**Dual-head screw fastening machine for LED panel lights**

**Who and why**
- Small lighting factories close 600 mm panel lights by hand. They want one operator to lay in a panel, press start and lift it out finished.
- The first machines must be at work in customers' lines this season, so waiting for long tooling rounds is not an option, and worn parts must be easy to replace.

**Work**
- Square panels of 600 mm and 595 mm, 10 mm thick, 2 kg.
- M3 pan-head screws, 5.6 mm head, some of them stainless.
- First panel: 16 screws, four a side at 156 mm pitch, 8 mm in from the edge.
- Later panels may have screws anywhere along the rim, with unlike rows left and right. All should be driven in one loading.

**Targets**
- 16 screws in 30 s, loading not counted.
- 0.2 to 2 N m at the screw, with 50 N on the bit.
- Panel rests 800 to 1,000 mm above the floor; its support bears 150 N from a leaning hand.
- Fits a line bay 1,600 mm wide and 1,500 mm deep.
- Under 300 kg. Two people can roll it into place, and it then stands firm.

**Site and safety**
- Dry indoor line with dust and fine swarf.
- 220 V AC, 900 W; compressed air at 0.5 to 0.6 MPa.
- Emergency stop to IEC 60204-1, category 1. No head may drop when stopped.

**Making**
- 60 machines a year, at a middle price.
- Built by a sheet-metal and machining shop that also assembles. Its edge-finishing machine takes pieces up to 300 mm; anything longer is brushed by hand.
- Tooling must pay back within this volume.

**Design reasoning**

**What the panel and the clock ask for**

1. **Time.** Each head has eight screws. I allow 2 s a screw for picking, lowering and driving, so 16 s. Clamping and the return home add about 2 s. That leaves 12 s for travel, which decides where the screws are kept.

2. **Loads.** The bit needs 50 N and up to 2 N m. The worst place is the point farthest from a head's support. The moving masses weigh more than the thrust, so they size the guides.

**Two arms that need not wait for each other**

3. **A separate cantilever for each head.** One bridge across both side rails would be stiffer, but both heads would share one front-to-back position. With unlike rows left and right, one would wait. So each beam rides its own rail, 580 mm off the centre line. Y travel is 650 mm and X travel 380 mm. The bits cover 71 to 451 mm from the centre line, and 20 mm past the panel in front and 30 mm behind.

4. **The price is a strip in the middle.** The beam tips stand 14 mm apart. Half a carriage, an end stop with its buffers and an end cap keep each bit 71 mm from the centre. Overlapping beams would close the strip, but need longer cantilevers and let the heads collide. The first panel's inner screws lie at 78 mm, so they are reached with 7 mm to spare.

5. **Screws travel with the arm.** A presenter at the rear of the deck would need 6.3 m of travel per head and panel: 12.6 s at 500 mm/s. Hung under the beam, it is reached by an X move alone: 3.16 m, or 6.3 s. The cradle is 189 mm wide and runs between the fixture and the side rail, 5 mm from the fixture top.

**Keeping the tip steady**

6. **Beam.** It is an extruded 6063-T6 box, 80 x 108 mm. Taken as a plain 3 mm box (I = 1.85 million mm⁴), 50 N at 509 mm from the rail bends it 50 × 509³ / (3 × 69,000 × 1.85 million) = 0.02 mm. The X motor sits at the supported end, and its window lies almost wholly over the saddle.

7. **Y guides.** With an estimated 7 kg at 509 mm and 16 kg at 180 mm, the roll is 63 N m. Two 15 mm rails 60 mm apart turn this into 63 / 0.06 / 2 = 525 N a block. A single rail would take it across 15 mm, with four times the force. Five posts carry each module, 240 mm apart.

8. **Belts, not ball screws.** At 500 mm/s a 10 mm lead screw turns at 3,000 rpm, where a stepper has little torque left.

| Axis | Needed | Peak available |
|---|---|---|
| Y | 24 kg × 5 m/s² = 120 N | 1.2 N m × 3 × 0.95 / 14.3 mm = 239 N |
| X | 7 kg × 5 m/s² = 35 N | 1.6 N m / 11.5 mm = 139 N |
| Z | 7 kg × (9.8 + 5) m/s² = 104 N | 1.5 N m / 11.5 mm = 130 N |

   The masses are estimates. Y's includes about 1 kg of carriage over the rail. Z lifts only part of the 7 kg, as its own body and motor do not rise. On Y the gearbox's bearings take the belt pull. X and Z have bare motors, so a 688 bearing over the pulley takes most of it. Z has a power-off brake. A Y overrun brings 3 J of motion and 239 N × 10 mm = 2.4 J of drive, against a 10 J shock absorber.

**Holding and pressing one screw**

9. **Suction, not a magnet.** A magnetised bit does not hold austenitic stainless screws. At 0.7 bar, a head seated on the 4.8 mm bore is held with 18 mm² × 0.07 MPa = 1.3 N. The mouth is 5.8 mm with a 6.8 mm lead-in, so it gathers a head lying 0.6 mm aside. The left nozzle is short and the right one long.

10. **Thrust from a spring.** Pressing with the Z motor alone would make thrust depend on current and friction. Instead a 16 mm air cylinder runs the screwdriver out 40 mm, and Z then compresses a cushion spring by up to 8 mm. That gives an estimated 40 to 58 N on the bit, about 49 N at mid-travel. The cylinder holds 201 mm² × 0.5 MPa = 100 N, so it does not yield first. The nozzle floats 12 mm on its own springs.

**Locating the panel**

11. **Stops and pushers.** One rear stop and two left stops fix the corner. Four small cylinders pull jaws against the other two edges with about 50 N each. A jaw opens 12 mm and has 8 mm to spare inward, so it clamps both panel sizes. Top and stops are phenolic laminate, which is kinder to painted frames than metal.

**Cabinet, current and air**

12. **Welded frame.** 25 pieces of 40 x 40 x 2 mm S235 tube make a stiff base without bolted joints to work loose. Casters move it, and M16 feet lift it off them. A 10 mm 6061 deck takes the threads for posts and fixture. The panel rests at 896 mm.

13. **Cables and hoses.** Those for the heads rise through the deck into a 60 x 30 mm drag chain beside each rail, then a 52 x 20 mm chain behind each beam. Controls stand on a bare aluminium plate behind the doors. Each axis has a cover, and each suction line a filter.

14. **Stopping.** The safety relay at once ramps the drives down and vents the air. At 5 m/s², Z stops from 300 mm/s in 0.06 s, X and Y from 500 mm/s in 0.1 s. After 0.1 s the controller lets the Z brakes close, and after 0.2 s the relay cuts drive power. The motors hold Z in between; with both at 0.2 s, it would sag until the brakes gripped. The relay also cuts the brakes' current at 0.2 s, in case the controller has not.

**Making**

- **Extrusions:** three sections serve six axis bodies and two beams per machine. X and Z share one. Rail seats and a datum shoulder are milled in one set-up.
- **Sheet:** laser-cut and bent, so no press tools. Long sheets need hand brushing before coating.
- **Milled 6061:** carriages, brackets and head parts, mostly in two set-ups.
- **Turned:** nozzles, push posts and float posts, each with two milled flats.
- **Bought:** motors, guides, belts, screwdrivers, presenters, cylinders and controls, so spares come from stock.

**Assembly and service**

1. Weld and coat the frame; fit floor, casters and feet.
2. Fit the loaded electrical plate, hood and deck.
3. Mount the fixture; fit its stops last, as the rear one covers leg screws.
4. Build each axis on the bench. Mount one side from Y axis to head, with its drag chains, then the other, its Y axis set parallel to the first.
5. Lay cables and tubes; close panels and doors.
6. Test earthing and the stop circuit, then teach the points.

Each belt is tightened by one screw at the idler end, once the cover is off and two lock screws are loosened; on Y the end cap comes off too. The screwdriver comes out after two cap screws.

**Check against the brief**

- **Panel sizes:** the jaws clamp 595 and 600 mm. Whether each pusher's reed switch, set once, reports both positions 5 mm apart is to be tested.
- **First panel in one loading:** met. At 595 mm it lies 2.5 mm further left, so its right inner screws are at 75.5 mm, still 4.5 mm outside the 71 mm limit.
- **Any rim screw in one loading:** missed. Screws in the middle 142 mm of the front and rear edges need a second loading, turned by 90°. Does the buyer accept this, or want longer, overlapping beams at a higher price?
- **Unlike rows:** met outside that strip.
- **30 s:** to be tested. 16 + 6.3 + 1.6 for starts and stops + 2 = 26 s.
- **Torque:** met by the screwdriver's rating, 0.2 to 2 N m.
- **50 N on the bit:** within the spring's range; to be tested.
- **Loading height:** met, 896 mm.
- **150 N on the support:** met. A 100 mm strip along the front edge of the 16 mm top spans 294.5 mm and keeps 59 mm beside a pusher's notch: 11.0 N m / 2,517 mm³ = 4.4 MPa, against a bending strength of about 100 MPa for phenolic laminate.
- **Bay:** met, 1,444 mm wide over the chain trays and about 1,325 mm deep over regulator and pendant lead, with the doors shut.
- **Mass:** estimated at 220 to 255 kg with a panel, so under 300 kg without the enclosure; to be weighed with it.
- **Rolling and standing:** casters rated 120 kg each, and four feet; to be tested.
- **Power:** not shown yet. With a 400 W drive supply, the outputs add up to 400 + 150 + 2 × 75 = 700 W, or 875 W at an assumed 80% efficiency. The supplies must together reach 700 / 900 = 78%, to be confirmed from their data sheets. A 600 W one would take 1,125 W, 225 W too much. The smaller supply's reserve for peaks is to be tested. Input power to be tested.
- **Air:** at 0.5 MPa the feed cylinders hold 100 N against the spring's 58 N. Picking M3 screws by suction, stainless ones too, is to be tested.
- **Dust and swarf:** covered, not sealed; to be tested.
- **Stop:** circuit to be tested. "No head may drop" is missed: Z is held by its motor and then its brake, whose closing within 0.1 s is to be tested and whose holding torque, at least 7 kg × 9.8 m/s² × 11.5 mm = 0.79 N m, is still to be specified, but the vented screwdrivers sink slowly, by up to 40 mm. Each feed cylinder needs a spring-applied rod lock that closes as the air is vented. Its room on the head, its air supply and its holding force are to be worked out.
- **First machines this season:** missed; they wait for three extrusion dies. Until these arrive, axis bodies must be milled from solid 6061 and beams built up from plate, which costs machining time and mass. To be worked out are bodies without the closed hollows, which no cutter reaches, and the joints and stiffness of the beams.
- **Easy replacement of worn parts:** to be tested.
- **Price and tooling payback:** not costed. The cost of a machine, and of the three dies spread over 60 a year, must be worked out before release.

Other weak spots: there is no guard round the moving heads, so each line needs a risk assessment. The machine needs an enclosure whose front door stays locked until the heads stand still, within the 78 mm a side and 45 kg still free, less what milled bodies and plate-built beams add on the first machines. Its frame, the door's lock in the stop circuit and the opening for the panel are to be worked out. No sensor measures screw depth; rejecting by time a screw that reaches torque too early is still to be programmed. With both heads fully inward, the left cable loop passes the right head by only about 4 mm. It needs a guide that keeps it from swinging, to be worked out and then checked on the first machine.

**Open arms and sinking screwdrivers**

The model that follows still lacks the enclosure, rod locks, a guide for the left cable loop, and die-free bodies and beams. The first three and the missing costing hold up its release; without the die-free parts, this season's machines wait.

design.py (build123d, millimetres) builds the pieces and their assembly, and ends with product, the parts list, where each made piece names the folder of its shop programs. Its other words: bodies: what moves as one, the first standing still; joins: how the copies of a body hold; joints: a tree, each at 0 in the pose drawn; stops: copies that meet at the end of a range; couples: gears, screws, belts and cables; springs: their two ends; cables: drawn only; order: each copy with the way it comes from, and how far; show: about six seconds of the product at work; carries: the load of its use; yearly: how many are made in a year; spec: the ratings, loads, sizes and flows of such a product; drives: what moves each axis; tools: tool points with their payload; tolerances: datums, sizes and fits that matter, by piece. Part 1 of 5:

FILE: design.py
"""Dual-head screw fastening robot for 600 x 600 panel lights."""

import itertools
import math
from collections import defaultdict, namedtuple

from build123d import *


UP, DOWN, RIGHT, LEFT, BACK, FRONT = (0, 0, 1), (0, 0, -1), (1, 0, 0), (-1, 0, 0), (0, 1, 0), (0, -1, 0)
SIDES = {-1: "left", 1: "right"}

# Metric screws: pitch, clearance hole, counterbore, and heads to ISO 4762, 7380 and 10642 (diameter, height, key)
PITCH = {3: 0.5, 4: 0.7, 5: 0.8, 6: 1, 8: 1.25, 16: 2}
CLEAR = {3: 3.4, 4: 4.5, 5: 5.5, 6: 6.6, 8: 9}
SINK = {3: 6.2, 4: 7.6, 5: 9.5, 6: 11}
HEADS = {
    "Cap": {3: (5.5, 3, 2.5), 4: (7, 4, 3), 5: (8.5, 5, 4), 6: (10, 6, 5), 8: (13, 8, 6)},
    "Button": {3: (5.7, 1.65, 2), 4: (7.6, 2.2, 2.5)},
    "Countersunk": {3: (6.72, 1.86, 2), 4: (8.96, 2.48, 2.5), 5: (11.2, 3.1, 3), 6: (13.44, 3.72, 4)},
}
NORMS = {"Cap": "ISO4762", "Button": "ISO7380", "Countersunk": "ISO10642"}
LEAD_IN = 0.3
WASHER = {3: (3.2, 7, 0.5), 4: (4.3, 9, 0.8), 6: (6.4, 12, 1.6)}  # ISO 7089: bore, diameter, height
LOCK_NUT = {4: (7, 3.2, 5), 5: (8, 4.7, 6.2)}  # ISO 10511: across, height of the hexagon, whole height
DOWEL_D, DOWEL_L, PIN_D, PIN_L, PIN_OUT, FIT = 6, 16, 4, 10, 4.5, 0.02  # dowels; their holes are reamed so much under or over
DOWEL_TIGHT, DOWEL_SLIP, PIN_TIGHT, PIN_SLIP = DOWEL_D - FIT, DOWEL_D + FIT, PIN_D - FIT, PIN_D + FIT
PIN_SLOT = 0.5  # the second of two dowels far apart lies in a slot, with so much room each way

# Linear modules: x runs from the idler end to the motor end, y across, z up from the base
Guide = namedtuple("Guide", "name rail_w rail_h pitch screw sink length width height under holes thread")
GUIDE_15 = Guide("linear guide EGH15CA", 15, 12.5, 60, 4, 5.3, 56.8, 34, 24, 4.5, 26, 6)
GUIDE_12 = Guide("linear guide MGN12H", 12, 8, 25, 3, 4.5, 45.4, 27, 13, 3, 20, 3.5)
Section = namedtuple("Section", "name half wall wall_top seat void guide block_x plate ears top ear_x ear_screw cap_holes")
WIDE = Section("Wide", 55, 4, 52, 24, (51, 8, 17), GUIDE_15, 47, 9, (37, 49), 76, 47, 6, ((46, 24), (41, 4)))
NARROW = Section("Narrow", 47, 3, 33, 21, (38, 4, 16), GUIDE_12, 36, 7, (44, 54), 50, 22, 4, ((42.5, 5), (42.5, 15)))
Drive = namedtuple("Drive", "pitch teeth width tooth back cord flange shaft pin pin_l hub")
DRIVE_Y = Drive(5, 18, 20, 2.1, 1.7, 0.57, 32, 14, 8, 32, 11)  # HTD 5M
DRIVE_XZ = Drive(3, 24, 15, 1.2, 1.2, 0.38, 26, 8, 6, 28, 8)  # HTD 3M
Motor = namedtuple("Motor", "name length torque gear efficiency")  # length with encoder; N m at the drive's current limit
Y_MOTOR, X_MOTOR, Z_MOTOR = Motor("Geared motor", 160, 1.2, 3, 0.95), Motor("Axis motor", 100, 1.6, 1, 1), Motor("Brake motor", 120, 1.5, 1, 1)
Module = namedtuple("Module", "name section drive length stroke home drawn idler pulley rail motor speed")
Y = Module("Y", WIDE, DRIVE_Y, 1100, 650, 907, 907, 62, 1052, 830, Y_MOTOR, 500)
X = Module("X", NARROW, DRIVE_XZ, 580, 380, 467, 467, 47, 533, 510, X_MOTOR, 500)
Z = Module("Z", NARROW, DRIVE_XZ, 280, 100, 200, 135, 45, 240, 228, Z_MOTOR, 300)
FLOOR, CHANNEL, VOID_Y, RAIL_Y = 5, 20, 27, 30  # belt channel, hollows and rail seats
DATUM, RIB_X, RIB_W, GUTTER, WIDE_LEDGE = 1.5, 22, 3, 2.5, 42  # milled shoulders for one rail and its blocks, and the run-out of the seats
BELT_Z, BELT_PLAY, FLANGE_T = 7, 0.5, 1
HUB_PROUD, FORK_HALF, FORK_CHEEK, FORK_NOSE, FORK_FOOT, FORK_BACK = 1, 13, 4, 9, 20, (25, 15, 6, 1.5)  # the idler's fork
TAKE_UP, LOCK_SLOT, LOCK_Y, DRAW_Z, ANCHOR_X, ANCHOR_TOP = 4, 5, 8, 14.5, (5, 17), 20.5  # it slides so far each way
BEARING_D, BEARING_W, BEARING_SEAT, OUTBOARD_X, OUTBOARD_HALF, OUTBOARD_T, OUTBOARD_SINK = 16, 5, 15.99, (14.5, 28.5), 12.5, 7, 6  # a 688 over the pulley, seat N7
LUG_TEETH, LUG_W, LUG_X, JAW_T, JAW_X, JAW_NECK, KEY_NOTCH = 12, 10, 4, 2.5, 9.5, 30, (26, 4.5)  # belt clamp
JAW_Z = {"Wide": 40, "Narrow": 31}  # its screws lie above the rails, between the blocks
BLOCK_SCREW = {"Wide": 10, "Narrow": 6}  # lengths; each ends 0.5 above the floor of its thread
EndStop = namedtuple("EndStop", "length height edge screws screw_y buffer_h buffer_y buffer_z sensor_gap")
END_STOP = {"Wide": EndStop(22, 13, 41.4, (6, 16), (-35.5, 35.5), 36, (10,), 28, 17), "Narrow": EndStop(12, 20, 43.4, (6,), (33,), 8, (26, 40), 15.5, 7)}
END_STOP_SINK, END_STOP_REBATE, BUFFER_D, BUFFER_STUD, OVERRUN = 5, 2, 10, 10, 1
DAMPER_D, DAMPER_Z, DAMPER_STROKE = 12, (-32, 18), 10  # shock absorbers of the Y axes
SENSOR_Y, SENSOR_HOLES, SENSOR_LEAD_Y, FLAG_T = -29, 11, -33, 1
CAP_T, CAP_PAD, CAP_SHOULDER, CAP_LIP = 8, 12, 61, 2
WIDE_COVER, NARROW_COVER, COVER_T = (36, 58, 74), (39, 42, 46.5), 2  # half width, lip, crest
COVER_HOLES = {"Wide": 8, "Narrow": 24}
MOTOR_SQUARE, MOTOR_HOLES, MOTOR_PILOT, MOTOR_FLANGE, SHAFT_FLAT, SHAFT_L = 57, 47.14, 38.1, 5, 3.5, 30  # NEMA 23 face
GEARBOX_L, KEY_W, KEY_L, KEY_SEAT, KEYWAY = 60, 5, 20, 3, 2.3  # key to DIN 6885

# Cabinet; its front face is y = 0
WIDTH, DEPTH, FRAME_Z = 1300, 1200, (95, 690)
TUBE, TUBE_WALL, TUBE_R = 40, 2, 3
INNER_X, INNER_Z = WIDTH / 2 - TUBE, (FRAME_Z[0] + TUBE, FRAME_Z[1] - TUBE)
CROSS_Y, BEARER_Y, BEARER_L = 420, (120, 600, 1080), 1288
DECK_Z, DECK_T, DECK_FRONT, DECK_SCREWS = 800, 10, 50.5, (-634, -500, -170, 170, 500, 634)
FLAT_X, FLAT_Y = (-450, -150, 150, 450), (-400, -150, 150, 400)  # floor and hood screws from a rail's middle
WALL_X, WALL_Y, WALL_IN = (60, 315, 570), (-500, -170, 170, 500), 8  # rear and side panel screws
PANEL_T, PANEL_LAP, FAN_Z, FAN_HOLES = 1, 20, 100, 105
CORNER_PLATE, CORNER_T, CASTER_IN, CASTER_HOLES, CASTER_WHEEL, CASTER_AXLE = 160, 8, 115, 58, (64, 38), (-12, -54)
FOOT_D, FOOT_NUT_Z = 80, 34
DOOR_GAP, DOOR_DEPTH, DOOR_T, PIVOT_X, PIVOT_Y = 3, 20, 1.2, 591, 11
PIVOT_D, PIVOT_L, PIVOT_BUSH, PIVOT_FLANGE = 8, 8, 9.6, 0.8  # a clamped steel sleeve in a clip bush
RIVET_D, RIVET_L, RIVET_SLEEVE, RIVET_HEAD, RIVET_CONE = {4: 6, 5: 7}, {4: 11, 5: 12}, 5, 1, 0.5  # rivet nuts, by thread
LATCH_X, LATCH_Z, LATCH_CUT, BARREL_Z, DOOR_STOP = 78, 385, (21, 72), -20, (12, 10, 60)
CAM_DEPTH = DOOR_DEPTH + DOOR_STOP[1] + 0.6  # the cam clears the welded stop
HOOD_T, HOOD_FOOT = 1.5, 30
CONSOLE = [(DECK_FRONT - 0.5, DECK_Z), (35, DECK_Z), (-25, 755), (0, 728), (0, FRAME_Z[1]), (16, FRAME_Z[1])]
KEYS_UP, BUTTON_X, STOP_X, BUTTON_HOLE, STOP_HOLE = 40, (315, 358, 401, 444), 503, 19, 16
KEYPAD_CUT, ROCKER_CUT, INLET_CUT, PORT_CUT = (137, 42), (28, 21), (28, 32), (19.5, 11)
PORT_X, PORT_Z, PORT_HOLES, ROCKER_X = 265, 709, 25, 518  # D-sub shell size E
INLET_X, REGULATOR_X, SUPPLY_Z = -380, 380, 745
PENDANT, PENDANT_AT, PENDANT_PORT = (170, 82, 32), (451, 77), (44, 16)  # it lies square, clear of the cradle at the front end of Y
KEYPAD_WINDOW, PENDANT_WINDOW = ((-47, -14), (-6, 16)), ((0, 74), (-32, 32))
GROMMET, MOTOR_GROMMET = (68, 18), (80, 64)  # a Y motor hangs through the larger one
TOOTHED, TAG_T, TAG_END = (4.3, 8, 0.5), 0.8, (17, 0, 2.8)  # toothed washer and ring terminal of an earth point
DECK_EARTH, WALL_EARTH, FLOOR_EARTH, HOOD_EARTH, DOOR_EARTH = (-450, 480), (-120, 150), (-550, 360), (500, 22), 540

# Side rails, beams and cradles
RAIL_X, RAIL_Z, RAIL_FRONT = 580, 916, 88
POST_Y, POST_W, POST_WAIST, POST_DEPTH, POST_FLANGE, POST_HOLES = (120, 360, 600, 840, 1080), 84, 62, 50, 18, (73, 30)
TRAY_X, TRAY_Y, TRAY_T, TRAY_LIP, TRAY_HOLE, TRAY_SCREWS = (622.5, 722), (90, 770), 2, 15, 47.5, (112, 310, 510, 750)
BEAM_Y, BEAM_X, BEAM_Z, BEAM_DEPTH, BEAM_AXIS = RAIL_FRONT + Y.drawn, (10, 662), (1000, 1108), 80, 1059
BEAM_WALL, BEAM_RIB, BEAM_LID = 3, 8, 3
X_SCREWS, X_PINS, Z_SCREWS, Z_PINS = (80, 160, 235, 310, 390, 492, 568), (120, 440), (66, 160, 177), (85, 140)  # between the runs of the belts
SADDLE_X, SADDLE_HALF, SADDLE_TOP, SADDLE_SCREWS = (526, 680), 62, 1008, (545, 600, 650)
CROSS_START, CROSS_T, CROSS_TOP, LIFT_BOTTOM = 15, 8, 1165, 979
HANGER_X, HANGER_T, HANGER_Y, HANGER_LIP = (332, 511), 10, (-223, 70), 847
CRADLE_Z, CRADLE_SCREWS, HANGER_SCREWS = (805, 817), (-200, -80, 40), (-24, 0, 24)
PRESENTER_X, PRESENTER_W, PRESENTER_L, PRESENTER_H, PRESENTER_STEP = sum(HANGER_X) / 2, 112, 200, 144, (62, 68)
PRESENTER_SIDE, WHEEL_Y, ESCAPE_WINDOW, ESCAPE_GATE, BARRIER_X = 2, 34, (31, 12, 26), (9, 11), 20  # the window's width, depth and height
COUNTER_AT, COUNTER_WINDOW, COUNTER_KEYS = (32, 118), ((-15, 15), (0, 12)), (13, -9)
PRESENTER_SET, PRESENTER_SLOT, PRESENTER_SINK = 4, CLEAR[4], (10, 6)  # slots, to set its screw under the bit
Chain = namedtuple("Chain", "name width height pitch turns upper holes")
Y_CHAIN, X_CHAIN = Chain("Y", 60, 30, 39, 4, 11, (12, 23)), Chain("X", 52, 20, 35, 6, 6, (12,))
CHEEK, CHAIN_PIN, CHAIN_PLAY, CHAIN_END, CHAIN_SCREW, CHAIN_FOOT = 2, 5.2, 0.4, 30, 18, 3
Y_CHAIN_X, Y_CHAIN_BEND, RISE_X, RISE_Y, TRAY_GROMMET_X = 686, 460, 600, 700, 682
Y_CHAIN_REACH, Y_CHAIN_RISE, Y_CHAIN_TURN = 355, 120, {-1: 40, 1: 44}  # from the foot of the bend to the moving end's pin; degrees a link in each loop
X_CHAIN_BEND, X_CHAIN_LOWER = {-1: 250, 1: 283}, {-1: 5, 1: 4}
ARM_T, ARM_W, GUSSET_T, GUSSET_TOP, GUSSET_FOOT = 4, 23, 16, 20, 42
X_CHAIN_Y, LEDGE_X, LEDGE_L, LEDGE_T = 64, CROSS_START + X_SCREWS[2], 410, 2

# Heads: the origin is at the foot of the head plate's face, behind the bit
LIFT_X, HEAD_X, HEAD_Z, HEAD_T, BIT_Y = CROSS_START + X.drawn, 451, 1000, 8, -49
HITCH_X = X_CHAIN_BEND[1] + X_CHAIN.upper * X_CHAIN.pitch + CHAIN_SCREW - LIFT_X
HITCH_SPAN, HITCH_W = (24, 39), 23  # the bracket of the X chain
HEAD_Y = BEAM_Y - BEAM_DEPTH / 2 - 2 * NARROW.top - CROSS_T - HEAD_T
HEAD_SPAN, HEAD_TOP, TONGUE, HEAD_ROWS = (-55, 88), (112, 230), 38, (NARROW.ear_x, 54)
TOOL_RAIL, DRIVER_BLOCK, NOZZLE_BLOCK = 195, 136, 66
SLIDE_Y, SLIDE_HALF, SLIDE_Z = (-23, -GUIDE_12.height), 42, (48, 156)
CLAMP_Z, CLAMP_HALF, CLAMP_BORE, CLAMP_GAP, CLAMP_SCREWS, CLAMP_FRONT = (100, 120), 30, 36, 1, (14, 24), -74
CYLINDER_AT, BRACKET_Z, CYLINDER_L, FEED, CUSHION, FLOAT = (38, -34), (198, 208), 126, 40, 8, 12
ROD_OUT, ROD_THREAD, ROD_L, BARREL_D, SWITCH_Z = 38, 16, 135, 17.4, (41, 81)  # ISO 6432: the rod's end lies WF + AM from the shoulder
ROD_END = BRACKET_Z[1] - ROD_OUT
PUSH_Z, PUSH_SHANK, PUSH_STUD, HEAVY_WASHER = (ROD_END - 8, ROD_END + 8), 7, 10, (5.3, 15, 2)
FLOAT_X, BAR_Z, STEM_T, HOLDER_Z, RAIL_STOP_T = 27, (-7, 3), 7, (-35, -25), 2
NOZZLE_D, NOZZLE_L, NOZZLE_TUBE, PORT_FLAT, PORT_DOWN, BIT_D = 20, 14, 7.6, 9, 8.5, 4
NOZZLE_BORE, MOUTH = BIT_D + 0.8, (5.8, 6.8, 2.5)  # the seat of the screw's head, its lead-in and its depth
MOUTH_Z = {-1: -58, 1: -74}  # the left head has a short nozzle and bit, the right one long ones
NOZZLES, CHUCKS = {-1: "Short nozzle", 1: "Long nozzle"}, {-1: "Chuck and short bit", 1: "Chuck and bit"}
ELBOW_MOUTH, THROTTLE_MOUTH = (11, 0, 7.5), (15, 0, 11.5)  # where the tube leaves each fitting
FILTER, FILTER_X, FILTER_PORT, FILTER_HOLES = (20, 20, 25), {-1: -10, 1: 76}, 6, 13  # vacuum filter on the head plate's upper edge
HEAD_UNION = {-1: (12, -81, 76), 1: (-10, -81, 86)}  # the Y of the suction line hangs before the torque ring
BUSH_D, BUSH_L, GLAND_L = 8, 3, 1.9  # guide and seal of the bit
DRIVER_TOP, PLUG_TOP, CHUCK_Z = 295, 355, (54, 72)
Spring = namedtuple("Spring", "wire outer active_coils free fitted")
CUSHION_SPRING, FLOAT_SPRING = Spring(1.4, 13, 11, 59, PUSH_Z[0] - CLAMP_Z[1]), Spring(0.7, 8.5, 16, 53, SLIDE_Z[0] - BAR_Z[1])  # 40 to 58 N on the bit

# Fixture and work
WORK, WORK_T, WORK_FRONT, WORK_RIM = 600, 10, 160, 8
TABLE_HALF, TABLE_Y, TABLE_Z = 322, (130, 790), (880, 896)
LEG_W, LEG_D, LEG_HOLES, LEG_SINK = 55, 40, 28, 8
REAR_STOP, SIDE_STOP, SIDE_STOP_Y, STOP_W, STOP_H = (-240, 55), 70, (345, 690), 20, 13
PUSHER_X, PUSHER_Y, PUSHER_JAW, PUSHER_H, PUSHER_NOTCH = 122, (385, 660), (33, 8, 48), 17, (-19, 52)
PUSHER_OPEN, PUSHER_SPARE = 12, 8  # a jaw meets the panel in mid-stroke, and clamps any from 593 to 610
PUSHER_BODY, PUSHER_PORTS, PUSHER_SCREWS, PUSHER_ROD = (17, 81), (24, 73), (33, 63), 62
AIR_HOLE = (100, 520)

# Electrical plate: x to the right, y up from the floor, z toward the doors
PLATE_HALF, PLATE_T, RISER_X, RISER_W = 470, 5, 440, 40
DUCT_Y, DUCT_W, DUCT_H, DUCT_SLOT, DUCT_SLOTS = (270, 446, 644), 25, 60, 20, 41
ROW_Y, DIN_X, DIN_L = (178, 358, 545), -182, 460  # each row leaves 25 between its plugs and the ducts
UNION_X, UNION_L, UNION_D = (270, 310, 350, 390), 34, 10  # Y unions: one valve works two pushers
BOARD, BOARD_AT, BOARD_HOLES, BOARD_LIFT = (110, 80, 1.6), (190, ROW_Y[1]), (100, 70), 8
Unit = namedtuple("Unit", "size row xs")
UNITS = {
    "Stepper drive": Unit((34, 110, 75), 2, (-380, -320, -260, 260, 320, 380)),
    "Screwdriver supply": Unit((64, 110, 46), 2, (-186, 186)),
    "Motion controller": Unit((260, 110, 46), 2, (0,)),
    "Mains filter": Unit((50, 80, 36), 1, (90,)),
    "Drive supply": Unit((215, 96, 50), 0, (-330,)),
    "Braking clamp": Unit((50, 96, 44), 0, (-170,)),
    "Logic supply": Unit((159, 96, 36), 0, (-40,)),
    "Dump valve": Unit((50, 80, 50), 0, (100,)),
    "Valve manifold": Unit((150, 80, 50), 0, (240,)),
    "Vacuum ejector": Unit((24, 80, 50), 0, (354, 402)),
}
DIN_UNITS = {
    "Breaker": Unit((36, 82, 70), 1, (-380,)),
    "Terminal block": Unit((90, 56, 48), 1, (-310,)),
    "Contactor": Unit((45, 78, 85), 1, (-230, -180)),
    "Safety relay": Unit((45, 100, 110), 1, (-130,)),
    "Drive fuses": Unit((60, 72, 56), 1, (-70,)),
    "Logic fuses": Unit((60, 72, 56), 1, (0,)),
}


def pair(v, about=0):
    return about - v, about + v


def grid(xs, ys, zs):
    """Every point from the given coordinates; a single number stands for a list of one."""
    return list(itertools.product(*[v if hasattr(v, "__iter__") else [v] for v in (xs, ys, zs)]))


def row(first, step, count):
    return [first + k * step for k in range(count)]


def spread(middle, step, count):
    return row(middle - step * (count - 1) / 2, step, count)


def mid(span):
    return (span[0] + span[-1]) / 2


def shifted(points, x=0, y=0, z=0):
    return [(a + x, b + y, c + z) for a, b, c in points]


def moved(place, points):
    return [tuple((place * Pos(*p)).position) for p in points]


def mirrored(half):
    """A closed outline, anticlockwise, from its right half."""
    return [*half, *[(-a, *rest) for a, *rest in reversed(half)]]


def facing(at, out):
    return Location(Plane(origin=at, x_dir=BACK if abs(Vector(out).X) > 0.9 else RIGHT, z_dir=out))


# Features, each called inside a BuildPart


def block(x, y, z, mode=Mode.ADD):
    with Locations((mid(x), mid(y), mid(z))):
        Box(abs(x[1] - x[0]), abs(y[1] - y[0]), abs(z[1] - z[0]), mode=mode)


def pocket(x, y, z):
    block(x, y, z, Mode.SUBTRACT)


def bosses(points, out, d, height):
    with Locations(*[facing(p, out) for p in points]):
        Cylinder(d / 2, height, align=(Align.CENTER, Align.CENTER, Align.MIN))


def holes(points, out, d, depth):
    with Locations(*[facing(p, out) for p in points]):
        Cylinder(d / 2, depth, align=(Align.CENTER, Align.CENTER, Align.MAX), mode=Mode.SUBTRACT)


def tapped(points, out, size, depth):
    """Blind threads, drilled two and a half pitches deeper."""
    holes(points, out, size, depth)
    holes(points, out, size - PITCH[size], depth + 2.5 * PITCH[size])


def counterbored(points, out, size, depth, sink):
    holes(points, out, CLEAR[size], depth)
    holes(points, out, SINK[size], sink)


def slots(points, out, width, travel, depth, turn=0):
    """Round-ended, with so much travel each way along x, or along y if turned by 90."""
    with BuildSketch(*[Plane(facing(p, out)) for p in points]) as shape:
        SlotCenterToCenter(2 * travel, width, rotation=turn)
    extrude(shape.sketch, depth, dir=-Vector(out), mode=Mode.SUBTRACT)


def sunk_holes(points, out, d, rim, depth):
    holes(points, out, d, depth)
    with Locations(*[facing(p, out) for p in points]):
        Cone(d / 2, rim / 2, (rim - d) / 2, align=(Align.CENTER, Align.CENTER, Align.MAX), mode=Mode.SUBTRACT)


def countersunk(points, out, size, depth):
    sunk_holes(points, out, CLEAR[size], HEADS["Countersunk"][size][0], depth)


def outline(plane, points, radius=0):
    """A polygon on a plane; a third number at a corner rounds it."""
    flat = [p[:2] for p in points]
    turn = sum(a[0] * b[1] - a[1] * b[0] for a, b in zip(flat, flat[1:] + flat[:1]))
    with BuildSketch(plane) as shape:
        Polygon(*(flat if turn > 0 else flat[::-1]), align=None)
        if radius:
            fillet(shape.vertices(), radius)
        for u, v, r in (p for p in points if len(p) == 3):
            fillet(shape.vertices().sort_by_distance((u, v, 0))[0], r)
    return shape.sketch


def turned(profile):
    """A body of revolution about z from (radius, z) corners."""
    revolve(outline(Plane.XZ, profile), Axis.Z)


def hexagon(plane, across):
    with BuildSketch(plane) as shape:
        RegularPolygon(across / 2, 6, major_radius=False)
    return shape.sketch


def slab(x, y, z, radius, mode=Mode.ADD):
    """A block with rounded upright edges."""
    extrude(outline(Plane.XY.offset(z[0]), [(x[0], y[0]), (x[1], y[0]), (x[1], y[1]), (x[0], y[1])], radius), z[1] - z[0], mode=mode)


def folded(plane, points, t, radius):
    """The section of a bent sheet: one face runs through the points, and the metal lies to their left."""
    radii, points = [(*p, radius)[2] for p in points], [Vector(*p[:2]) for p in points]
    runs = [(b - a).normalized() for a, b in zip(points, points[1:])]
    near, far = [], []
    for p, r, a, b in zip(points, radii, runs[:1] + runs, runs + runs[-1:]):
        q, turn = p + Vector(-a.Y - b.Y, a.X + b.X) * (t / (1 + a.dot(b))), round(a.cross(b).Z, 6)
        near.append((p.X, p.Y, r + t * (turn > 0)) if turn else (p.X, p.Y))
        far.append((q.X, q.Y, r + t * (turn < 0)) if turn else (q.X, q.Y))
    return outline(plane, near + far[::-1])


# Standard parts


def make_screw(kind, size, length):
    d, h, key = HEADS[kind][size]
    r, tip = size / 2, 0.12 * min(size, 5)
    head = {
        "Cap": [(r, 0), (d / 2, 0), (d / 2, 0.9 * h), (0.45 * d, h), (0, h)],
        "Button": [(r, 0), (d / 2, 0), (d / 2, 0.15 * h), (0.43 * d, 0.5 * h), (0.23 * d, h), (0, h)],
        "Countersunk": [(r, -h), (d / 2, 0), (0, 0)],
    }[kind]
    with BuildPart() as screw:
        turned([(0, -length), (r - tip, -length), (r, tip - length), *head])
        extrude(hexagon(Plane.XY.offset(head[-1][1]), key), -0.55 * h, mode=Mode.SUBTRACT)
    return screw.part


def make_set_screw(size, length):
    with BuildPart() as screw:
        turned([(0, -length), (0.38 * size, -length), (size / 2, 0.12 * size - length), (size / 2, 0), (0, 0)])
        extrude(hexagon(Plane.XY, size / 2), -size / 2, mode=Mode.SUBTRACT)
    return screw.part


def make_nut(size, across, height):
    with BuildPart() as nut:
        extrude(hexagon(Plane.XY, across), height)
        holes([(0, 0, height)], UP, size, height)
    return nut.part


def make_lock_nut(size):
    across, flats, height = LOCK_NUT[size]
    with BuildPart() as nut:
        add(make_nut(size, across, flats))
        turned([(size / 2, flats), (0.47 * across, flats), (0.4 * across, height), (size / 2, height)])
    return nut.part


def make_ring(bore, outside, height):
    """Washers, shims, sleeves and bearing rings."""
    with BuildPart() as ring:
        bosses([(0, 0, 0)], UP, outside, height)
        holes([(0, 0, height)], UP, bore, height)
    return ring.part


def make_spring(s):
    return make_ring(s.outer - 2 * s.wire, s.outer, s.fitted)


def make_dowel(d, length):
    with BuildPart() as dowel:  # ISO 2338
        bosses([(0, 0, 0)], UP, d, length)
        chamfer(dowel.edges().filter_by(GeomType.CIRCLE), 0.1 * d)
    return dowel.part


# Linear modules: places that two pieces share


def pitch_radius(drive):
    return drive.teeth * drive.pitch / (2 * math.pi)


def belt_radii(drive):
    """Tooth tips, lands and back of the belt on its pulley."""
    land = round(pitch_radius(drive) - drive.cord, 2)
    return land - drive.tooth, land, land + drive.back


def belt_span(m):
    return m.pulley - m.idler


def wheel_z(drive):
    return BELT_Z - BELT_PLAY - FLANGE_T, BELT_Z + drive.width + BELT_PLAY + FLANGE_T


def hub_z(drive):
    return wheel_z(drive)[0] - HUB_PROUD, wheel_z(drive)[1] + HUB_PROUD


def fork_x(drive):
    """The end of its foot, its lock screws, the back of its web and its throat, from the idler's axis."""
    return [-drive.flange / 2 - back for back in FORK_BACK]


def lock_screws(drive, z):
    return grid(fork_x(drive)[1], pair(LOCK_Y), z)


def outboard_screws(z):
    return grid(OUTBOARD_X[1] - 5.5, pair(7), z)


def set_screws(drive):
    """Their tips: one opposite the key of a gearbox, two on the flat of a motor's shaft."""
    z = mid(wheel_z(drive))
    return [(drive.shaft / 2, 0, z)] if drive is DRIVE_Y else grid(SHAFT_FLAT, 0, pair(4, z))


def plate_z(s):
    return s.seat + s.guide.height, s.seat + s.guide.height + s.plate


def carriage_half(s):
    return s.block_x + math.ceil(s.guide.length / 2)


def rail_holes(guide, length, used=False):
    """Hole places from a rail's middle; the 12 mm rails take a screw in every other one and at both ends."""
    xs = spread(0, guide.pitch, (length - 12) // guide.pitch + 1)
    return sorted({*xs[::2], xs[-1]}) if used and guide is GUIDE_12 else xs


def rail_screws(m, z):
    return shifted(grid(rail_holes(m.section.guide, m.rail, True), pair(RAIL_Y), z), x=m.home - m.stroke / 2)


def block_screws(s, z):
    half = s.guide.holes / 2
    return [p for x in pair(s.block_x) for y in pair(RAIL_Y) for p in grid(pair(half, x), pair(half, y), z)]


def ear_screws(s, z):
    return grid(pair(s.ear_x), pair(mid(s.ears)), z)


def ear_pins(z):
    return grid(mid(HEAD_ROWS), pair(mid(NARROW.ears)), z)


def motor_screws(m, z):
    return grid(pair(MOTOR_HOLES / 2, m.pulley), pair(MOTOR_HOLES / 2), z)


def cap_screws(s, x):
    return [p for y, z in s.cap_holes for p in grid(x, pair(y), z)]


def cover_screws(m):
    inset, crest = (CAP_PAD / 2, WIDE_COVER[2]) if m is Y else (-CAP_T / 2, NARROW_COVER[2])
    return grid((inset, m.length - inset), pair(COVER_HOLES[m.section.name]), crest)


def block_seat(s):
    return plate_z(s)[0] + BLOCK_SCREW[s.name] - s.guide.thread + 0.5


def end_stop_places(m):
    """One at each end of the stroke, with x pointing away from the carriage."""
    face = m.stroke / 2 + carriage_half(m.section) + OVERRUN + END_STOP[m.section.name].buffer_h
    return [Pos(m.home - m.stroke / 2, 0, m.section.seat) * Rot(0, 0, turn) * Pos(face, 0, 0) for turn in (0, 180)]


def end_stop_screws(s, z):
    return grid(END_STOP[s.name].screws, END_STOP[s.name].screw_y, z)


def buffer_seats(s):
    return grid(0, END_STOP[s.name].buffer_y, END_STOP[s.name].buffer_z)


def sensor_x(m):
    return m.home + carriage_half(m.section) + END_STOP[m.section.name].sensor_gap


def sensor_lead(m):
    return m.pulley if m is Y else sensor_x(m) + 3, SENSOR_LEAD_Y, m.section.seat


def sensor_screws(m, z):
    return grid(sensor_x(m) + 10, pair(SENSOR_HOLES / 2, SENSOR_Y), z)


def flag_screws(s, x):
    return grid(x, (-12, -4), mid(plate_z(s)))


def lug_y(drive):
    return belt_radii(drive)[1] - LUG_W + 4


def jaw_screws(m, y):
    return grid(pair(JAW_X), y, JAW_Z[m.section.name])


def seat_span(s):
    """A rail's milled seat, from the datum shoulder to the gutter."""
    return RAIL_Y - s.guide.rail_w / 2, (WIDE_LEDGE if s is WIDE else s.half - s.wall) - GUTTER


def base_screws(m, z):
    """Where a module is screwed to what carries it."""
    if m is Y:
        return [p for y in POST_Y for p in grid(pair(POST_HOLES[1] / 2, y - RAIL_FRONT), pair(POST_HOLES[0] / 2), z)]
    return grid(X_SCREWS, 0, z) if m is X else grid(Z_SCREWS[0], pair(5), z) + grid(Z_SCREWS[1:], 0, z)


def base_pins(m, z):
    return grid(X_PINS if m is X else Z_PINS, 0, z)


def make_module_body(m):
    s, (_, _, web, _) = m.section, fork_x(m.drive)
    inside, (void_y, *void_z), (datum, edge) = s.half - s.wall, s.void, seat_span(s)
    groove = [(s.half, 26), (s.half - 1, 27), (s.half - 1, 29), (s.half, 30)] if m is Y else []
    ledge = [(inside, s.seat + 4), (edge + GUTTER, s.seat + 4)] if m is Y else []
    wall = [*groove, (s.half, s.wall_top), (inside, s.wall_top), *ledge, (edge + GUTTER, s.seat - DATUM), (edge, s.seat - DATUM)]
    with BuildPart() as body:
        half = [(s.half, 0), *[(*corner, 0.5) for corner in wall], (edge, s.seat), (CHANNEL, s.seat), (CHANNEL, FLOOR, 0.5)]
        extrude(outline(Plane.YZ, mirrored(half)), m.length)
        block((0, m.length), (CHANNEL, datum), (s.seat, s.seat + DATUM))  # the second rail is drawn into line by the carriage
        for way in SIDES:
            void = [(way * VOID_Y, void_z[0]), (way * void_y, void_z[0]), (way * void_y, void_z[1]), (way * VOID_Y, void_z[1])]
            extrude(outline(Plane.YZ, void, 0.5), m.length, mode=Mode.SUBTRACT)
        shelf = s.seat - void_z[1]
        holes(rail_screws(m, s.seat), UP, s.guide.screw, shelf)
        holes([p for place in end_stop_places(m) for p in moved(place, end_stop_screws(s, 0))], UP, 4, shelf)
        tapped(sensor_screws(m, s.seat), UP, 3, 7)
        holes(grid(m.pulley, 0, FLOOR), UP, MOTOR_PILOT + 0.1, FLOOR)
        tapped(motor_screws(m, 0), DOWN, 4, 9)
        slab((m.idler + web - TAKE_UP - 0.5, m.idler + FORK_NOSE + TAKE_UP + 0.5), pair(FORK_HALF + 5.5), (0, FLOOR), 5.5, Mode.SUBTRACT)  # room for the fork
        holes(shifted(lock_screws(m.drive, FLOOR), x=m.idler), UP, 4, FLOOR)
        tapped(cap_screws(s, 0), LEFT, 4, 10)
        tapped(cap_screws(s, m.length), RIGHT, 4, 10)
        holes([sensor_lead(m)], UP, 5.5, s.seat)
        if m is Y:
            for way in SIDES:
                holes(shifted(jaw_screws(m, way * s.half), x=m.drawn), (0, way, 0), 5.5, s.wall)  # a key reaches the belt clamp
            holes(base_screws(m, 0), DOWN, 6, void_z[0])
            holes(grid([y - RAIL_FRONT for y in TRAY_SCREWS], pair(TRAY_HOLE), 0), DOWN, 4, void_z[0])
            holes(grid(mid(ANCHOR_X), pair(LOCK_Y), FLOOR), UP, 4, FLOOR)
        else:
            pocket(pair(KEY_NOTCH[0] / 2, m.drawn), pair(s.half), (s.wall_top - KEY_NOTCH[1], s.wall_top))  # a key reaches the belt clamp
            countersunk(base_screws(m, FLOOR), UP, 5 if m is X else 4, FLOOR)
            holes(base_pins(m, FLOOR), UP, PIN_SLIP, FLOOR)
            if m is X:
                slots(base_pins(m, FLOOR)[:1], UP, PIN_SLIP, PIN_SLOT, FLOOR)
            holes(shifted(outboard_screws(FLOOR), x=m.pulley), UP, 4, FLOOR)
    return body.part


def make_wide_cap():
    half, pad_top = WIDE.half + 1, WIDE_COVER[2] - COVER_T
    with BuildPart() as cap:
        with BuildSketch(Plane.YZ):
            with BuildLine():
                Polyline((-half, CAP_SHOULDER), (-half, -CAP_LIP), (half, -CAP_LIP), (half, CAP_SHOULDER))
                ThreePointArc((half, CAP_SHOULDER), (0, WIDE.top), (-half, CAP_SHOULDER))
            make_face()
        extrude(amount=CAP_T, dir=LEFT)
        block((0, CAP_PAD), pair(12), (pad_top - 12, pad_top))  # carries the cover
        holes(cap_screws(WIDE, 0), RIGHT, CLEAR[4], CAP_T)
        tapped(grid(CAP_PAD / 2, pair(COVER_HOLES["Wide"]), pad_top), UP, 3, 7.5)
    return cap.part


def make_narrow_cap():
    half, lip, crest = NARROW_COVER
    with BuildPart() as cap:
        shape = [(NARROW.half + 1, 0), (NARROW.half + 1, lip - 1), (half - 3, lip - 1, 6), (half - 9, crest - COVER_T)]
        extrude(outline(Plane.YZ, mirrored(shape)), -CAP_T)
        holes([*cap_screws(NARROW, 0), (0, 0, DRAW_Z)], RIGHT, CLEAR[4], CAP_T)
        tapped(grid(-CAP_T / 2, pair(COVER_HOLES["Narrow"]), crest - COVER_T), UP, 3, 7.5)
    return cap.part


def make_module_cover(m):
    if m is Y:
        half, lip, crest = WIDE_COVER
        shape, radius, past = [(half, lip), (half, crest - 6), (20, crest, 20)], 3, -0.3
    else:
        half, lip, crest = NARROW_COVER
        shape, radius, past = [(half, lip + 1.8), (half - 7, crest)], 3, CAP_T
    with BuildPart() as cover:
        extrude(folded(Plane.YZ.offset(-past), mirrored(shape), COVER_T, radius), m.length + 2 * past)
        holes(cover_screws(m), UP, CLEAR[3], COVER_T)
    return cover.part


def make_carriage(s):
    (low, high), half, size, datum = plate_z(s), carriage_half(s), s.guide.screw, RAIL_Y - s.guide.width / 2
    with BuildPart() as carriage:
        block(pair(half), pair(s.ears[1]), (low, s.top))
        pocket(pair(half), pair(s.ears[0]), (high, s.top))
        for way in SIDES:
            block((way * RIB_X, way * half), (datum - RIB_W, datum), (low - DATUM, low))
        counterbored(block_screws(s, s.top), UP, size, s.top - low, s.top - block_seat(s))
        countersunk(grid(pair(LUG_X), pair(lug_y(DRIVE_Y if s is WIDE else DRIVE_XZ)), high), UP, 3, s.plate)  # the lug takes either run of the belt
        tapped(flag_screws(s, half), RIGHT, 3, 6.5)
        tapped(ear_screws(s, s.top), UP, s.ear_screw, 2 * s.ear_screw + 2)
        if s is WIDE:
            holes(grid(0, pair(mid(s.ears)), s.top), UP, DOWEL_TIGHT, s.top - low)
        else:
            tapped(grid(HEAD_ROWS[1], pair(mid(s.ears)), s.top), UP, s.ear_screw, 2 * s.ear_screw + 2)
            holes(ear_pins(s.top), UP, PIN_TIGHT, s.top - low)
            holes(grid([x - Z.drawn for x in Z_SCREWS[1:]], 0, high), UP, 12, s.plate)  # the module's own screws go in through these
    return carriage.part


def make_rail(guide, length):
    with BuildPart() as rail:
        block(pair(length / 2), pair(guide.rail_w / 2), (0, guide.rail_h))
        for y in pair(guide.rail_w / 2):
            pocket(pair(length / 2), pair(1, y), (guide.rail_h - 3.5, guide.rail_h - 1.5))
        counterbored(grid(rail_holes(guide, length), 0, guide.rail_h), UP, guide.screw, guide.rail_h, guide.sink)
    return rail.part


def make_guide_block(guide):
    play = 0.04
    with BuildPart() as slider:
        block(pair(guide.length / 2), pair(guide.width / 2), (guide.under, guide.height))
        pocket(pair(guide.length / 2), pair(guide.rail_w / 2 + play), (0, guide.rail_h + play))
        for y in pair(guide.rail_w / 2):
            block(pair(guide.length / 2), pair(1 - play, y), (guide.rail_h - 3.5 + play, guide.rail_h - 1.5 - play))
        for x in pair(guide.length / 2):
            pocket(pair(7, x), pair(guide.width / 2), (guide.height - 0.5, guide.height))
        holes(grid(pair(guide.holes / 2), pair(guide.holes / 2), guide.height), UP, guide.screw, guide.thread)
    return slider.part


def make_motor(m):
    """Closed-loop stepper with its encoder housing and keyed socket at the rear; its NEMA 23 face, or its gearbox's, is z = 0."""
    length, half = m.motor.length, MOTOR_SQUARE / 2
    with BuildPart() as motor:
        slab(pair(half), pair(half), (-length, 0), 4)
        for x, y, _ in grid(pair(half), pair(half), 0):
            slab(pair(10, x), pair(10, y), (-length, -MOTOR_FLANGE), 4.5, Mode.SUBTRACT)
        if m.motor.gear > 1:
            pocket(pair(half), pair(half), (3 * MOTOR_FLANGE - GEARBOX_L, -MOTOR_FLANGE))
            bosses([(0, 0, 0)], DOWN, MOTOR_SQUARE - 3, GEARBOX_L)
        bosses([(0, 0, 0)], UP, MOTOR_PILOT, 1.6)
        holes(grid(pair(MOTOR_HOLES / 2), pair(MOTOR_HOLES / 2), 0), UP, CLEAR[4], MOTOR_FLANGE)
        holes([(0, 0, 1.6)], UP, m.drive.shaft + 0.06, 70)
        block(pair(10), pair(10), (-length - 10, -length))
    return motor.part


def make_shaft_key():
    with BuildPart() as key:
        with BuildSketch(Plane((KEY_SEAT - DRIVE_Y.shaft / 2, 0, mid(wheel_z(DRIVE_Y))), UP, LEFT)):
            SlotOverall(KEY_L, KEY_W)
        extrude(amount=KEY_W)
    return key.part


def make_motor_shaft(drive):
    with BuildPart() as shaft:
        bosses([(0, 0, -68)], UP, drive.shaft, 68 + SHAFT_L)
        chamfer(shaft.edges().sort_by(Axis.Z)[-1], LEAD_IN)
        if drive is DRIVE_Y:
            add(make_shaft_key(), mode=Mode.SUBTRACT)
        else:
            pocket((SHAFT_FLAT, drive.shaft), pair(drive.shaft), (BELT_Z, BELT_Z + drive.width))
    return shaft.part


def make_toothed_wheel(drive, bore):
    (tip, land, _), (low, high) = belt_radii(drive), wheel_z(drive)
    with BuildPart() as wheel:
        with BuildSketch(Plane.XY.offset(low)):
            Circle(land)
            with PolarLocations(land, drive.teeth, start_angle=180 / drive.teeth - 90):
                SlotOverall(2 * (land - tip + 0.1), 0.66 * drive.pitch, mode=Mode.SUBTRACT)
        extrude(amount=high - low)
        bosses(grid(0, 0, (low, high - FLANGE_T)), UP, drive.flange, FLANGE_T)
        holes([(0, 0, high)], UP, bore, high - low)
    return wheel.part


def make_pulley(drive):
    with BuildPart() as pulley:
        add(make_toothed_wheel(drive, drive.shaft))
        holes([(0, y, z) for _, y, z in set_screws(drive)], LEFT, 4, drive.flange)
        if drive is DRIVE_Y:
            pocket((-drive.shaft / 2 - KEYWAY, 0), pair(KEY_W / 2), wheel_z(drive))
    return pulley.part


def make_belt(m):
    """Open HTD belt about the pulley's axis."""
    (tip, land, back), pitch, r = belt_radii(m.drive), m.drive.pitch, pitch_radius(m.drive)
    span, half = belt_span(m), []
    for tooth in row(pitch / 2 - span, pitch, span // pitch + m.drive.teeth // 2):
        for along, radius in ((-0.28, land), (-0.14, tip), (0.14, tip), (0.28, land)):
            run = tooth + along * pitch
            angle = max(run, 0) / r
            half.append((min(run, 0) + radius * math.sin(angle), -radius * math.cos(angle)))
    with BuildPart() as belt:
        with BuildSketch(mode=Mode.PRIVATE) as rim:
            with Locations((-span / 2, 0)):
                SlotCenterToCenter(span, 2 * back)
        toothed = Wire.make_polygon(half + [(-span - x, -y) for x, y in half])
        extrude(Pos(0, 0, BELT_Z) * Face(rim.wire(), [toothed]), m.drive.width, dir=UP, clean=False)
    return belt.part


def make_idler(drive):
    return make_toothed_wheel(drive, drive.hub + 0.06)


def make_idler_hub(drive):
    """The inner rings of the idler's two bearings and the spacer between them, as one."""
    low, high = hub_z(drive)
    return make_ring(drive.pin + FIT, drive.hub, high - low - 0.1)


def make_tension_block(drive):
    """A fork that holds the idler's pin at both ends; the pin's axis is the origin."""
    (end, _, web, throat), (low, high) = fork_x(drive), hub_z(drive)
    bottom, top = low - FORK_CHEEK, high + FORK_CHEEK
    with BuildPart() as fork:
        shape = [(end, -FORK_HALF), (FORK_NOSE, -FORK_HALF, FORK_NOSE), (FORK_NOSE, FORK_HALF, FORK_NOSE), (end, FORK_HALF)]
        extrude(outline(Plane.XY.offset(bottom), shape), top - bottom)
        pocket((throat, FORK_NOSE), pair(FORK_HALF), (low, high))
        for z in ((bottom, FLOOR), (FORK_FOOT, top)):
            pocket((end, web), pair(FORK_HALF), z)
        holes([(0, 0, top)], UP, drive.pin - FIT, top - bottom)
        slots(lock_screws(drive, FORK_FOOT), UP, LOCK_SLOT, TAKE_UP, FORK_FOOT - FLOOR)
        tapped([(end, 0, DRAW_Z)], LEFT, 4, 15)
    return fork.part


def make_tension_anchor():
    with BuildPart() as anchor:
        block(ANCHOR_X, pair(FORK_HALF), (FLOOR, ANCHOR_TOP))
        holes(grid(mid(ANCHOR_X), pair(LOCK_Y), ANCHOR_TOP), UP, CLEAR[4], ANCHOR_TOP - FLOOR)
        holes([(ANCHOR_X[0], 0, DRAW_Z)], LEFT, CLEAR[4], ANCHOR_X[1] - ANCHOR_X[0])
    return anchor.part


def clamp_outline(m, y, top):
    """Lug and jaw seen from the side; in the wide module a neck rises between the guide blocks."""
    half, foot = (LUG_TEETH * m.drive.pitch + 1) / 2, BELT_Z + m.drive.width + 1
    upper = [(half, foot), (JAW_NECK / 2, foot, 4.5), (JAW_NECK / 2, top)] if m is Y else [(half, top)]
    return outline(Plane.XZ.offset(-y), mirrored([(half, BELT_Z), *upper]))


def make_belt_lug(m):
    """Takes six teeth of each end of the belt."""
    (tip, land, _), top, pitch = belt_radii(m.drive), plate_z(m.section)[0], m.drive.pitch
    with BuildPart() as lug:
        extrude(clamp_outline(m, land, top), LUG_W)
        with Locations(*grid(spread(0, pitch, LUG_TEETH), land, top / 2)):
            Box(round(0.6 * pitch), 2 * (land - tip + 0.1), top, mode=Mode.SUBTRACT)
        holes(jaw_screws(m, land), BACK, CLEAR[3], LUG_W)
        tapped(grid(pair(LUG_X), lug_y(m.drive), top), UP, 3, 10.5)
    return lug.part


def make_belt_jaw(m):
    """Presses the belt's teeth into the lug's grooves."""
    _, land, back = belt_radii(m.drive)
    with BuildPart() as jaw:
        extrude(clamp_outline(m, back + JAW_T, plate_z(m.section)[0] - 0.2), m.drive.back + JAW_T)
        pocket(pair(LUG_TEETH * m.drive.pitch), (land, back), (BELT_Z, BELT_Z + m.drive.width + 0.2))
        holes(jaw_screws(m, land), FRONT, 3, m.drive.back + JAW_T)
    return jaw.part


def make_pulley_bracket():
    """Carries a bearing over the pulley, which takes most of the belt's pull off the motor; the shaft's axis is the origin."""
    (near, far), half, low = OUTBOARD_X, OUTBOARD_HALF, hub_z(DRIVE_XZ)[1]
    top = low + OUTBOARD_T
    with BuildPart() as bracket:
        extrude(outline(Plane.XY.offset(FLOOR), [(-half, -half, 10), (far, -half), (far, half), (-half, half, 10)]), top - FLOOR)
        pocket((-half, near), pair(half), (FLOOR, low))
        holes([(0, 0, low)], DOWN, BEARING_D - 2, OUTBOARD_T)
        holes([(0, 0, low)], DOWN, BEARING_SEAT, BEARING_W)
        counterbored(outboard_screws(top), UP, 4, top - FLOOR, OUTBOARD_SINK)
    return bracket.part


def make_end_stop(s):
    """The wide one bridges the belt, and takes a shock absorber in an M12 x 1 thread; the narrow one takes a rubber buffer on each side of its screw."""
    size, datum = END_STOP[s.name], seat_span(s)[0]
    with BuildPart() as stop:
        if s is WIDE:
            half = [(datum + 1, 7, 5.5), (datum + 1, 0), (size.edge, 0), (size.edge, size.height), (CHANNEL, size.height, 5.5), (CHANNEL, size.buffer_z + 10, 3)]
            extrude(outline(Plane.YZ, mirrored(half)), size.length)
            holes(buffer_seats(s), LEFT, DAMPER_D, size.length)
        else:
            block((0, size.length), (datum - END_STOP_REBATE, size.edge), (0, size.height))
            pocket((0, size.length), (datum - END_STOP_REBATE, datum), (0, END_STOP_REBATE))  # over the rail's shoulder
            tapped(buffer_seats(s), LEFT, 4, BUFFER_STUD + 2)
        counterbored(end_stop_screws(s, size.height), UP, 4, size.height, END_STOP_SINK)
    return stop.part


def make_buffer():
    r, h = BUFFER_D / 2, END_STOP["Narrow"].buffer_h
    with BuildPart() as buffer:
        turned([(0, -BUFFER_STUD), (2, -BUFFER_STUD), (2, 0), (r, 0), (r, h, 1), (0, h)])
    return buffer.part


def make_damper():
    back, front = DAMPER_Z
    with BuildPart() as damper:
        bosses([(0, 0, back)], UP, DAMPER_D, front - back)
        chamfer(damper.edges().filter_by(GeomType.CIRCLE), 0.6)
        holes([(0, 0, front)], UP, 3.06, 2 * DAMPER_STROKE + 1)
    return damper.part


def make_damper_plunger():
    (inner, neck), face = pair(DAMPER_STROKE, DAMPER_Z[1]), END_STOP["Wide"].buffer_h
    with BuildPart() as plunger:
        turned([(0, inner), (1.5, inner), (1.5, neck), (BUFFER_D / 2, neck), (BUFFER_D / 2, face, 1), (0, face)])
    return plunger.part


def make_home_sensor():
    with BuildPart() as sensor:
        block((0, 13.5), pair(8.5), (0, 3))
        block((0, 6), pair(8.5), (3, 18))
        pocket((0, 6), pair(2.5), (7, 18))
        holes(grid(10, pair(SENSOR_HOLES / 2), 3), UP, 3.2, 3)
    return sensor.part


def make_home_flag(s):
    half, (low, high), edge = carriage_half(s), plate_z(s), s.seat + s.guide.rail_h + 1
    with BuildPart() as flag:
        path = [(half, 1), (half, SENSOR_Y - FLAG_T / 2), (half + END_STOP[s.name].sensor_gap + 7, SENSOR_Y - FLAG_T / 2)]
        extrude(folded(Plane.XY.offset(edge), path, FLAG_T, FLAG_T), high - edge)
        pocket((half, half + FLAG_T), (-CHANNEL, 1), (0, low))
        holes(flag_screws(s, half + FLAG_T), RIGHT, CLEAR[3], FLAG_T)
    return flag.part


# Drag chains: a link has its eye at the origin and its pin one pitch along x, and bends toward +z


def chain_rise(c):
    return c.pitch / math.tan(math.pi / 2 / c.turns)


def chain_span(c, side):
    """From the foot of the loop back and up to the moving end's pin."""
    return (Y_CHAIN_REACH, Y_CHAIN_RISE) if c is Y_CHAIN else (LIFT_X + side * HITCH_X - CHAIN_SCREW - X_CHAIN_BEND[side], chain_rise(c))


def chain_angles(c, side, travel=0):
    """How far each free link is turned against the one before: they leave the tray, go round the loop and arch up to the moving end."""
    turn, (reach, rise) = Y_CHAIN_TURN[side] if c is Y_CHAIN else 180 / c.turns, chain_span(c, side)
    count, lying, camber = c.turns + c.upper - 1, 0, 0
    for _ in range(500):
        headings = [max(0, min((k - lying) * turn, 180 - camber * (count - k))) for k in range(1, count + 1)]
        lying -= (reach + travel + c.pitch * sum(math.cos(math.radians(h)) for h in headings)) / (2 * c.pitch)
        camber = max(0, camber + rise / c.pitch - sum(math.sin(math.radians(h)) for h in headings))
    return [b - a for a, b in itertools.pairwise([0, *headings])]


def chain_screws(c, along, out, ys):
    """In an end bracket, which reaches along +x or -x and has its foot on the +z or -z side."""
    return grid(along * CHAIN_SCREW, ys, out * (c.height / 2 - CHAIN_FOOT))

def chain_cheeks(c, x, eye=None, pin=None):
    """Side plates whose square ends stop the chain straight, and whose mitres stop it at its radius."""
    r, half = c.height / 2, c.width / 2
    mitre, inside = r * math.tan(math.pi / 2 / c.turns), half - CHEEK
    for way in SIDES:
        out = (0, way, 0)
        shape = [(x[0], -r), (x[1], -r), (x[1], 0), (x[1] - mitre, r), (x[0] + mitre, r), (x[0], 0)]
        extrude(outline(Plane.XZ.offset(-way * (half - CHEEK / 2)), shape), CHEEK / 2, both=True)
        if eye is not None:
            bosses([(eye, way * inside, 0)], out, 1.1 * r, CHEEK)
            holes([(eye, way * half, 0)], out, CHAIN_PIN + 2 * CHAIN_PLAY, CHEEK)
        if pin is not None:
            holes([(pin, way * half, 0)], out, 1.1 * r + 2 * CHAIN_PLAY, CHEEK)
            block((pin - 0.8 * r - 6, pin + 0.5 * r), (way * (inside - CHEEK), way * (inside - CHAIN_PLAY)), pair(0.6 * r))
            block((pin - 0.8 * r - 6, pin - 0.8 * r), (way * (inside - CHEEK), way * inside), pair(0.6 * r))
            bosses([(pin, way * (inside - CHAIN_PLAY), 0)], out, CHAIN_PIN, CHEEK + CHAIN_PLAY + 1.6)


def make_chain_link(c):
    with BuildPart() as link:
        for z in pair(c.height / 2 - CHEEK / 2):
            block(pair(7, c.pitch / 2), pair(c.width / 2 - CHEEK), pair(CHEEK / 2, z))
        chain_cheeks(c, (0, c.pitch), eye=0, pin=c.pitch)
    return link.part


def make_fixed_chain_end(c):
    with BuildPart() as end:
        block((-CHAIN_END, -8), pair(c.width / 2), (-c.height / 2, CHAIN_FOOT - c.height / 2))
        chain_cheeks(c, (-CHAIN_END, 0), pin=0)
        countersunk(chain_screws(c, -1, -1, pair(c.holes[0])), UP, 4, CHAIN_FOOT)
    return end.part


def make_moving_chain_end(c):
    r, half = c.height / 2, c.width / 2 + CHAIN_PLAY
    with BuildPart() as end:
        block((10, CHAIN_END), pair(half + CHEEK), (r - CHAIN_FOOT, r))
        for way in SIDES:
            block((-7, CHAIN_END), (way * half, way * (half + CHEEK)), pair(r))
        pocket(pair(CHAIN_PIN / 2 + CHAIN_PLAY), pair(c.width), (-r, CHAIN_PIN / 2 + CHAIN_PLAY))
        countersunk(chain_screws(c, 1, 1, [y for v in c.holes for y in pair(v)]), DOWN, 4, CHAIN_FOOT)
    return end.part


# Posts, beams and cradles. Beam pieces: x from the machine's centre line, y from the beam's middle, z from its underside


def beam_z(z):
    return z - BEAM_Z[0]


def post_screws(z):
    return grid(pair(POST_HOLES[0] / 2), pair(POST_HOLES[1] / 2), z)


def lid_screws(x):
    return grid(x, pair(BEAM_DEPTH / 2 - 5), (5, beam_z(BEAM_Z[1]) - 5))


def saddle_screws():
    return grid(SADDLE_SCREWS, pair(24), beam_z(RAIL_Z + WIDE.top))


def saddle_ear_screws(z):
    return grid(pair(mid(WIDE.ears), RAIL_X), pair(WIDE.ear_x), z)


def arm_screws(z):
    return grid([Y_CHAIN_X - v for v in Y_CHAIN.holes], -(BEAM_DEPTH + GUSSET_T) / 2 - 1, z)


def arm_z():
    top = beam_z(RAIL_Z) + Y_CHAIN_RISE
    return top - ARM_T, top


def hitch_screws(y):
    return grid(mid(HITCH_SPAN), y, (beam_z(CROSS_TOP) - 35, beam_z(CROSS_TOP) - 10))


def presenter_screws(z):
    return grid(pair(40), (25, PRESENTER_L - 25), z)


def cradle_slots():
    return shifted(presenter_screws(beam_z(CRADLE_Z[0])), PRESENTER_X, HANGER_Y[0])


def make_post():
    height = RAIL_Z - DECK_Z
    with BuildPart() as post:
        block(pair(POST_W / 2), pair(POST_DEPTH / 2), (0, height))
        for way in SIDES:
            pocket((way * POST_WAIST / 2, way * POST_W), pair(POST_DEPTH), (POST_FLANGE, height - POST_FLANGE))
        holes(post_screws(height), UP, CLEAR[6], height)
    return post.part


def make_chain_tray(side):
    with BuildPart() as tray:
        shape = [(TRAY_X[0] - RAIL_X, -TRAY_T), (TRAY_X[1] - RAIL_X, -TRAY_T), (TRAY_X[1] - RAIL_X, TRAY_LIP - TRAY_T)]
        extrude(folded(Plane.XZ.offset(-TRAY_Y[1]), shape, TRAY_T, TRAY_T), TRAY_Y[1] - TRAY_Y[0])
        fillet(tray.edges().filter_by(Axis.X).group_by(Axis.Z)[-1], 6)
        holes(grid(TRAY_HOLE, TRAY_SCREWS, 0), UP, CLEAR[4], TRAY_T)
        holes(grid(pair(Y_CHAIN.holes[0], Y_CHAIN_X - RAIL_X), Y_CHAIN_BEND + Y_CHAIN.pitch + CHAIN_SCREW, 0), UP, CLEAR[4], TRAY_T)
        grommet_hole(GROMMET, TRAY_GROMMET_X - RAIL_X, RISE_Y, (-TRAY_T, 0))
        if side < 0:
            mirror(about=Plane.YZ, mode=Mode.REPLACE)
    return tray.part


def make_saddle():
    low, high = beam_z(RAIL_Z + WIDE.top), beam_z(SADDLE_TOP)
    with BuildPart() as saddle:
        block(SADDLE_X, pair(SADDLE_HALF), (low, high))
        pocket(SADDLE_X, pair(BEAM_DEPTH / 2 + 0.2), (0, high))
        countersunk(saddle_screws(), DOWN, 6, -low)
        counterbored(saddle_ear_screws(high), UP, 6, high - low, 6.5)
        holes(grid(pair(mid(WIDE.ears), RAIL_X), 0, 0), UP, DOWEL_SLIP, -low)
        tapped([(x, way * y, z) for x, y, z in arm_screws(high) for way in SIDES], UP, 4, 10)  # either edge may be the front one
    return saddle.part


def make_beam():
    half, top, axis, length = BEAM_DEPTH / 2, beam_z(BEAM_Z[1]), beam_z(BEAM_AXIS), BEAM_X[1] - BEAM_X[0]
    wall, rib, boss = half - BEAM_WALL, half - BEAM_RIB + 2, half - 9
    with BuildPart() as beam:
        extrude(outline(Plane.YZ.offset(BEAM_X[0]), mirrored([(half, 0), (half, top)]), 1), length)
        hollow = [(boss, BEAM_RIB - 1), (boss, 10), (wall, 10), (wall, axis - 13), (rib, axis - 13), (rib, axis + 13), (wall, axis + 13)]
        hollow += [(wall, top - 9), (boss, top - 9), (boss, top - BEAM_WALL)]
        extrude(outline(Plane.YZ.offset(BEAM_X[0]), mirrored(hollow), 1), length, mode=Mode.SUBTRACT)
        x0, x1 = pair(MOTOR_SQUARE / 2 + 1, CROSS_START + X.pulley)
        extrude(outline(Plane.XZ, [(x0, axis - 37), (x1, axis - 37), (x1, axis + 37), (x0, axis + 37)], 6), half, both=True, mode=Mode.SUBTRACT)
        holes(grid([CROSS_START + x for x in X_SCREWS], half, axis), BACK, 5, BEAM_DEPTH)
        holes(grid([CROSS_START + x for x in X_PINS], half, axis), BACK, PIN_TIGHT, BEAM_DEPTH)
        holes([(x, y, 0) for x, y, _ in saddle_screws()], DOWN, 6, BEAM_RIB)
        holes(grid(HANGER_X, HANGER_SCREWS, 0), DOWN, CLEAR[5], BEAM_RIB)
        holes(grid(HANGER_X, HANGER_SCREWS, top), UP, SINK[5], BEAM_WALL)  # key reaches the hanger screws
        tapped(lid_screws(BEAM_X[0]), LEFT, 3, 8)
        tapped(lid_screws(BEAM_X[1]), RIGHT, 3, 8)
    return beam.part


def make_beam_lid():
    with BuildPart() as lid:
        extrude(outline(Plane.YZ, mirrored([(BEAM_DEPTH / 2, 0), (BEAM_DEPTH / 2, beam_z(BEAM_Z[1]))]), 1), BEAM_LID)
        countersunk(lid_screws(BEAM_LID), RIGHT, 3, BEAM_LID)
    return lid.part


def ledge_screws(y):
    return grid([CROSS_START + x - LEDGE_X for x in X_SCREWS[:5:2]], y, beam_z(BEAM_AXIS))


def make_chain_ledge():
    """Carries the X chain behind the beam, clear of the Z motor."""
    back, top = BEAM_DEPTH / 2, beam_z(BEAM_Z[1])
    ends = [side * (X_CHAIN_BEND[side] + X_CHAIN_LOWER[side] * X_CHAIN.pitch + CHAIN_SCREW - LEDGE_X) for side in SIDES]
    with BuildPart() as ledge:
        shape = [(X_CHAIN_Y + X_CHAIN.width / 2 + 4, top), (back, top), (back, beam_z(BEAM_AXIS) - 9)]
        extrude(folded(Plane.YZ, shape, LEDGE_T, LEDGE_T), LEDGE_L / 2, both=True)
        holes(ledge_screws(back), FRONT, CLEAR[5], LEDGE_T)
        holes(grid(ends, pair(X_CHAIN.holes[0], X_CHAIN_Y), top), UP, CLEAR[4], LEDGE_T)
    return ledge.part


def make_arm_gusset():
    """Stands on the saddle, before the beam's outer end."""
    foot, top, (inner, outer) = beam_z(SADDLE_TOP), arm_z()[0], pair(GUSSET_TOP / 2, Y_CHAIN_X - mid(Y_CHAIN.holes))
    with BuildPart() as gusset:
        shape = [(outer - GUSSET_FOOT, foot), (outer, foot), (outer, top), (inner, top), (outer - GUSSET_FOOT, foot + 2)]
        extrude(outline(Plane.XZ.offset(BEAM_DEPTH / 2 + 1), shape), GUSSET_T)
        holes(arm_screws(top), UP, CLEAR[4], top - foot)
    return gusset.part
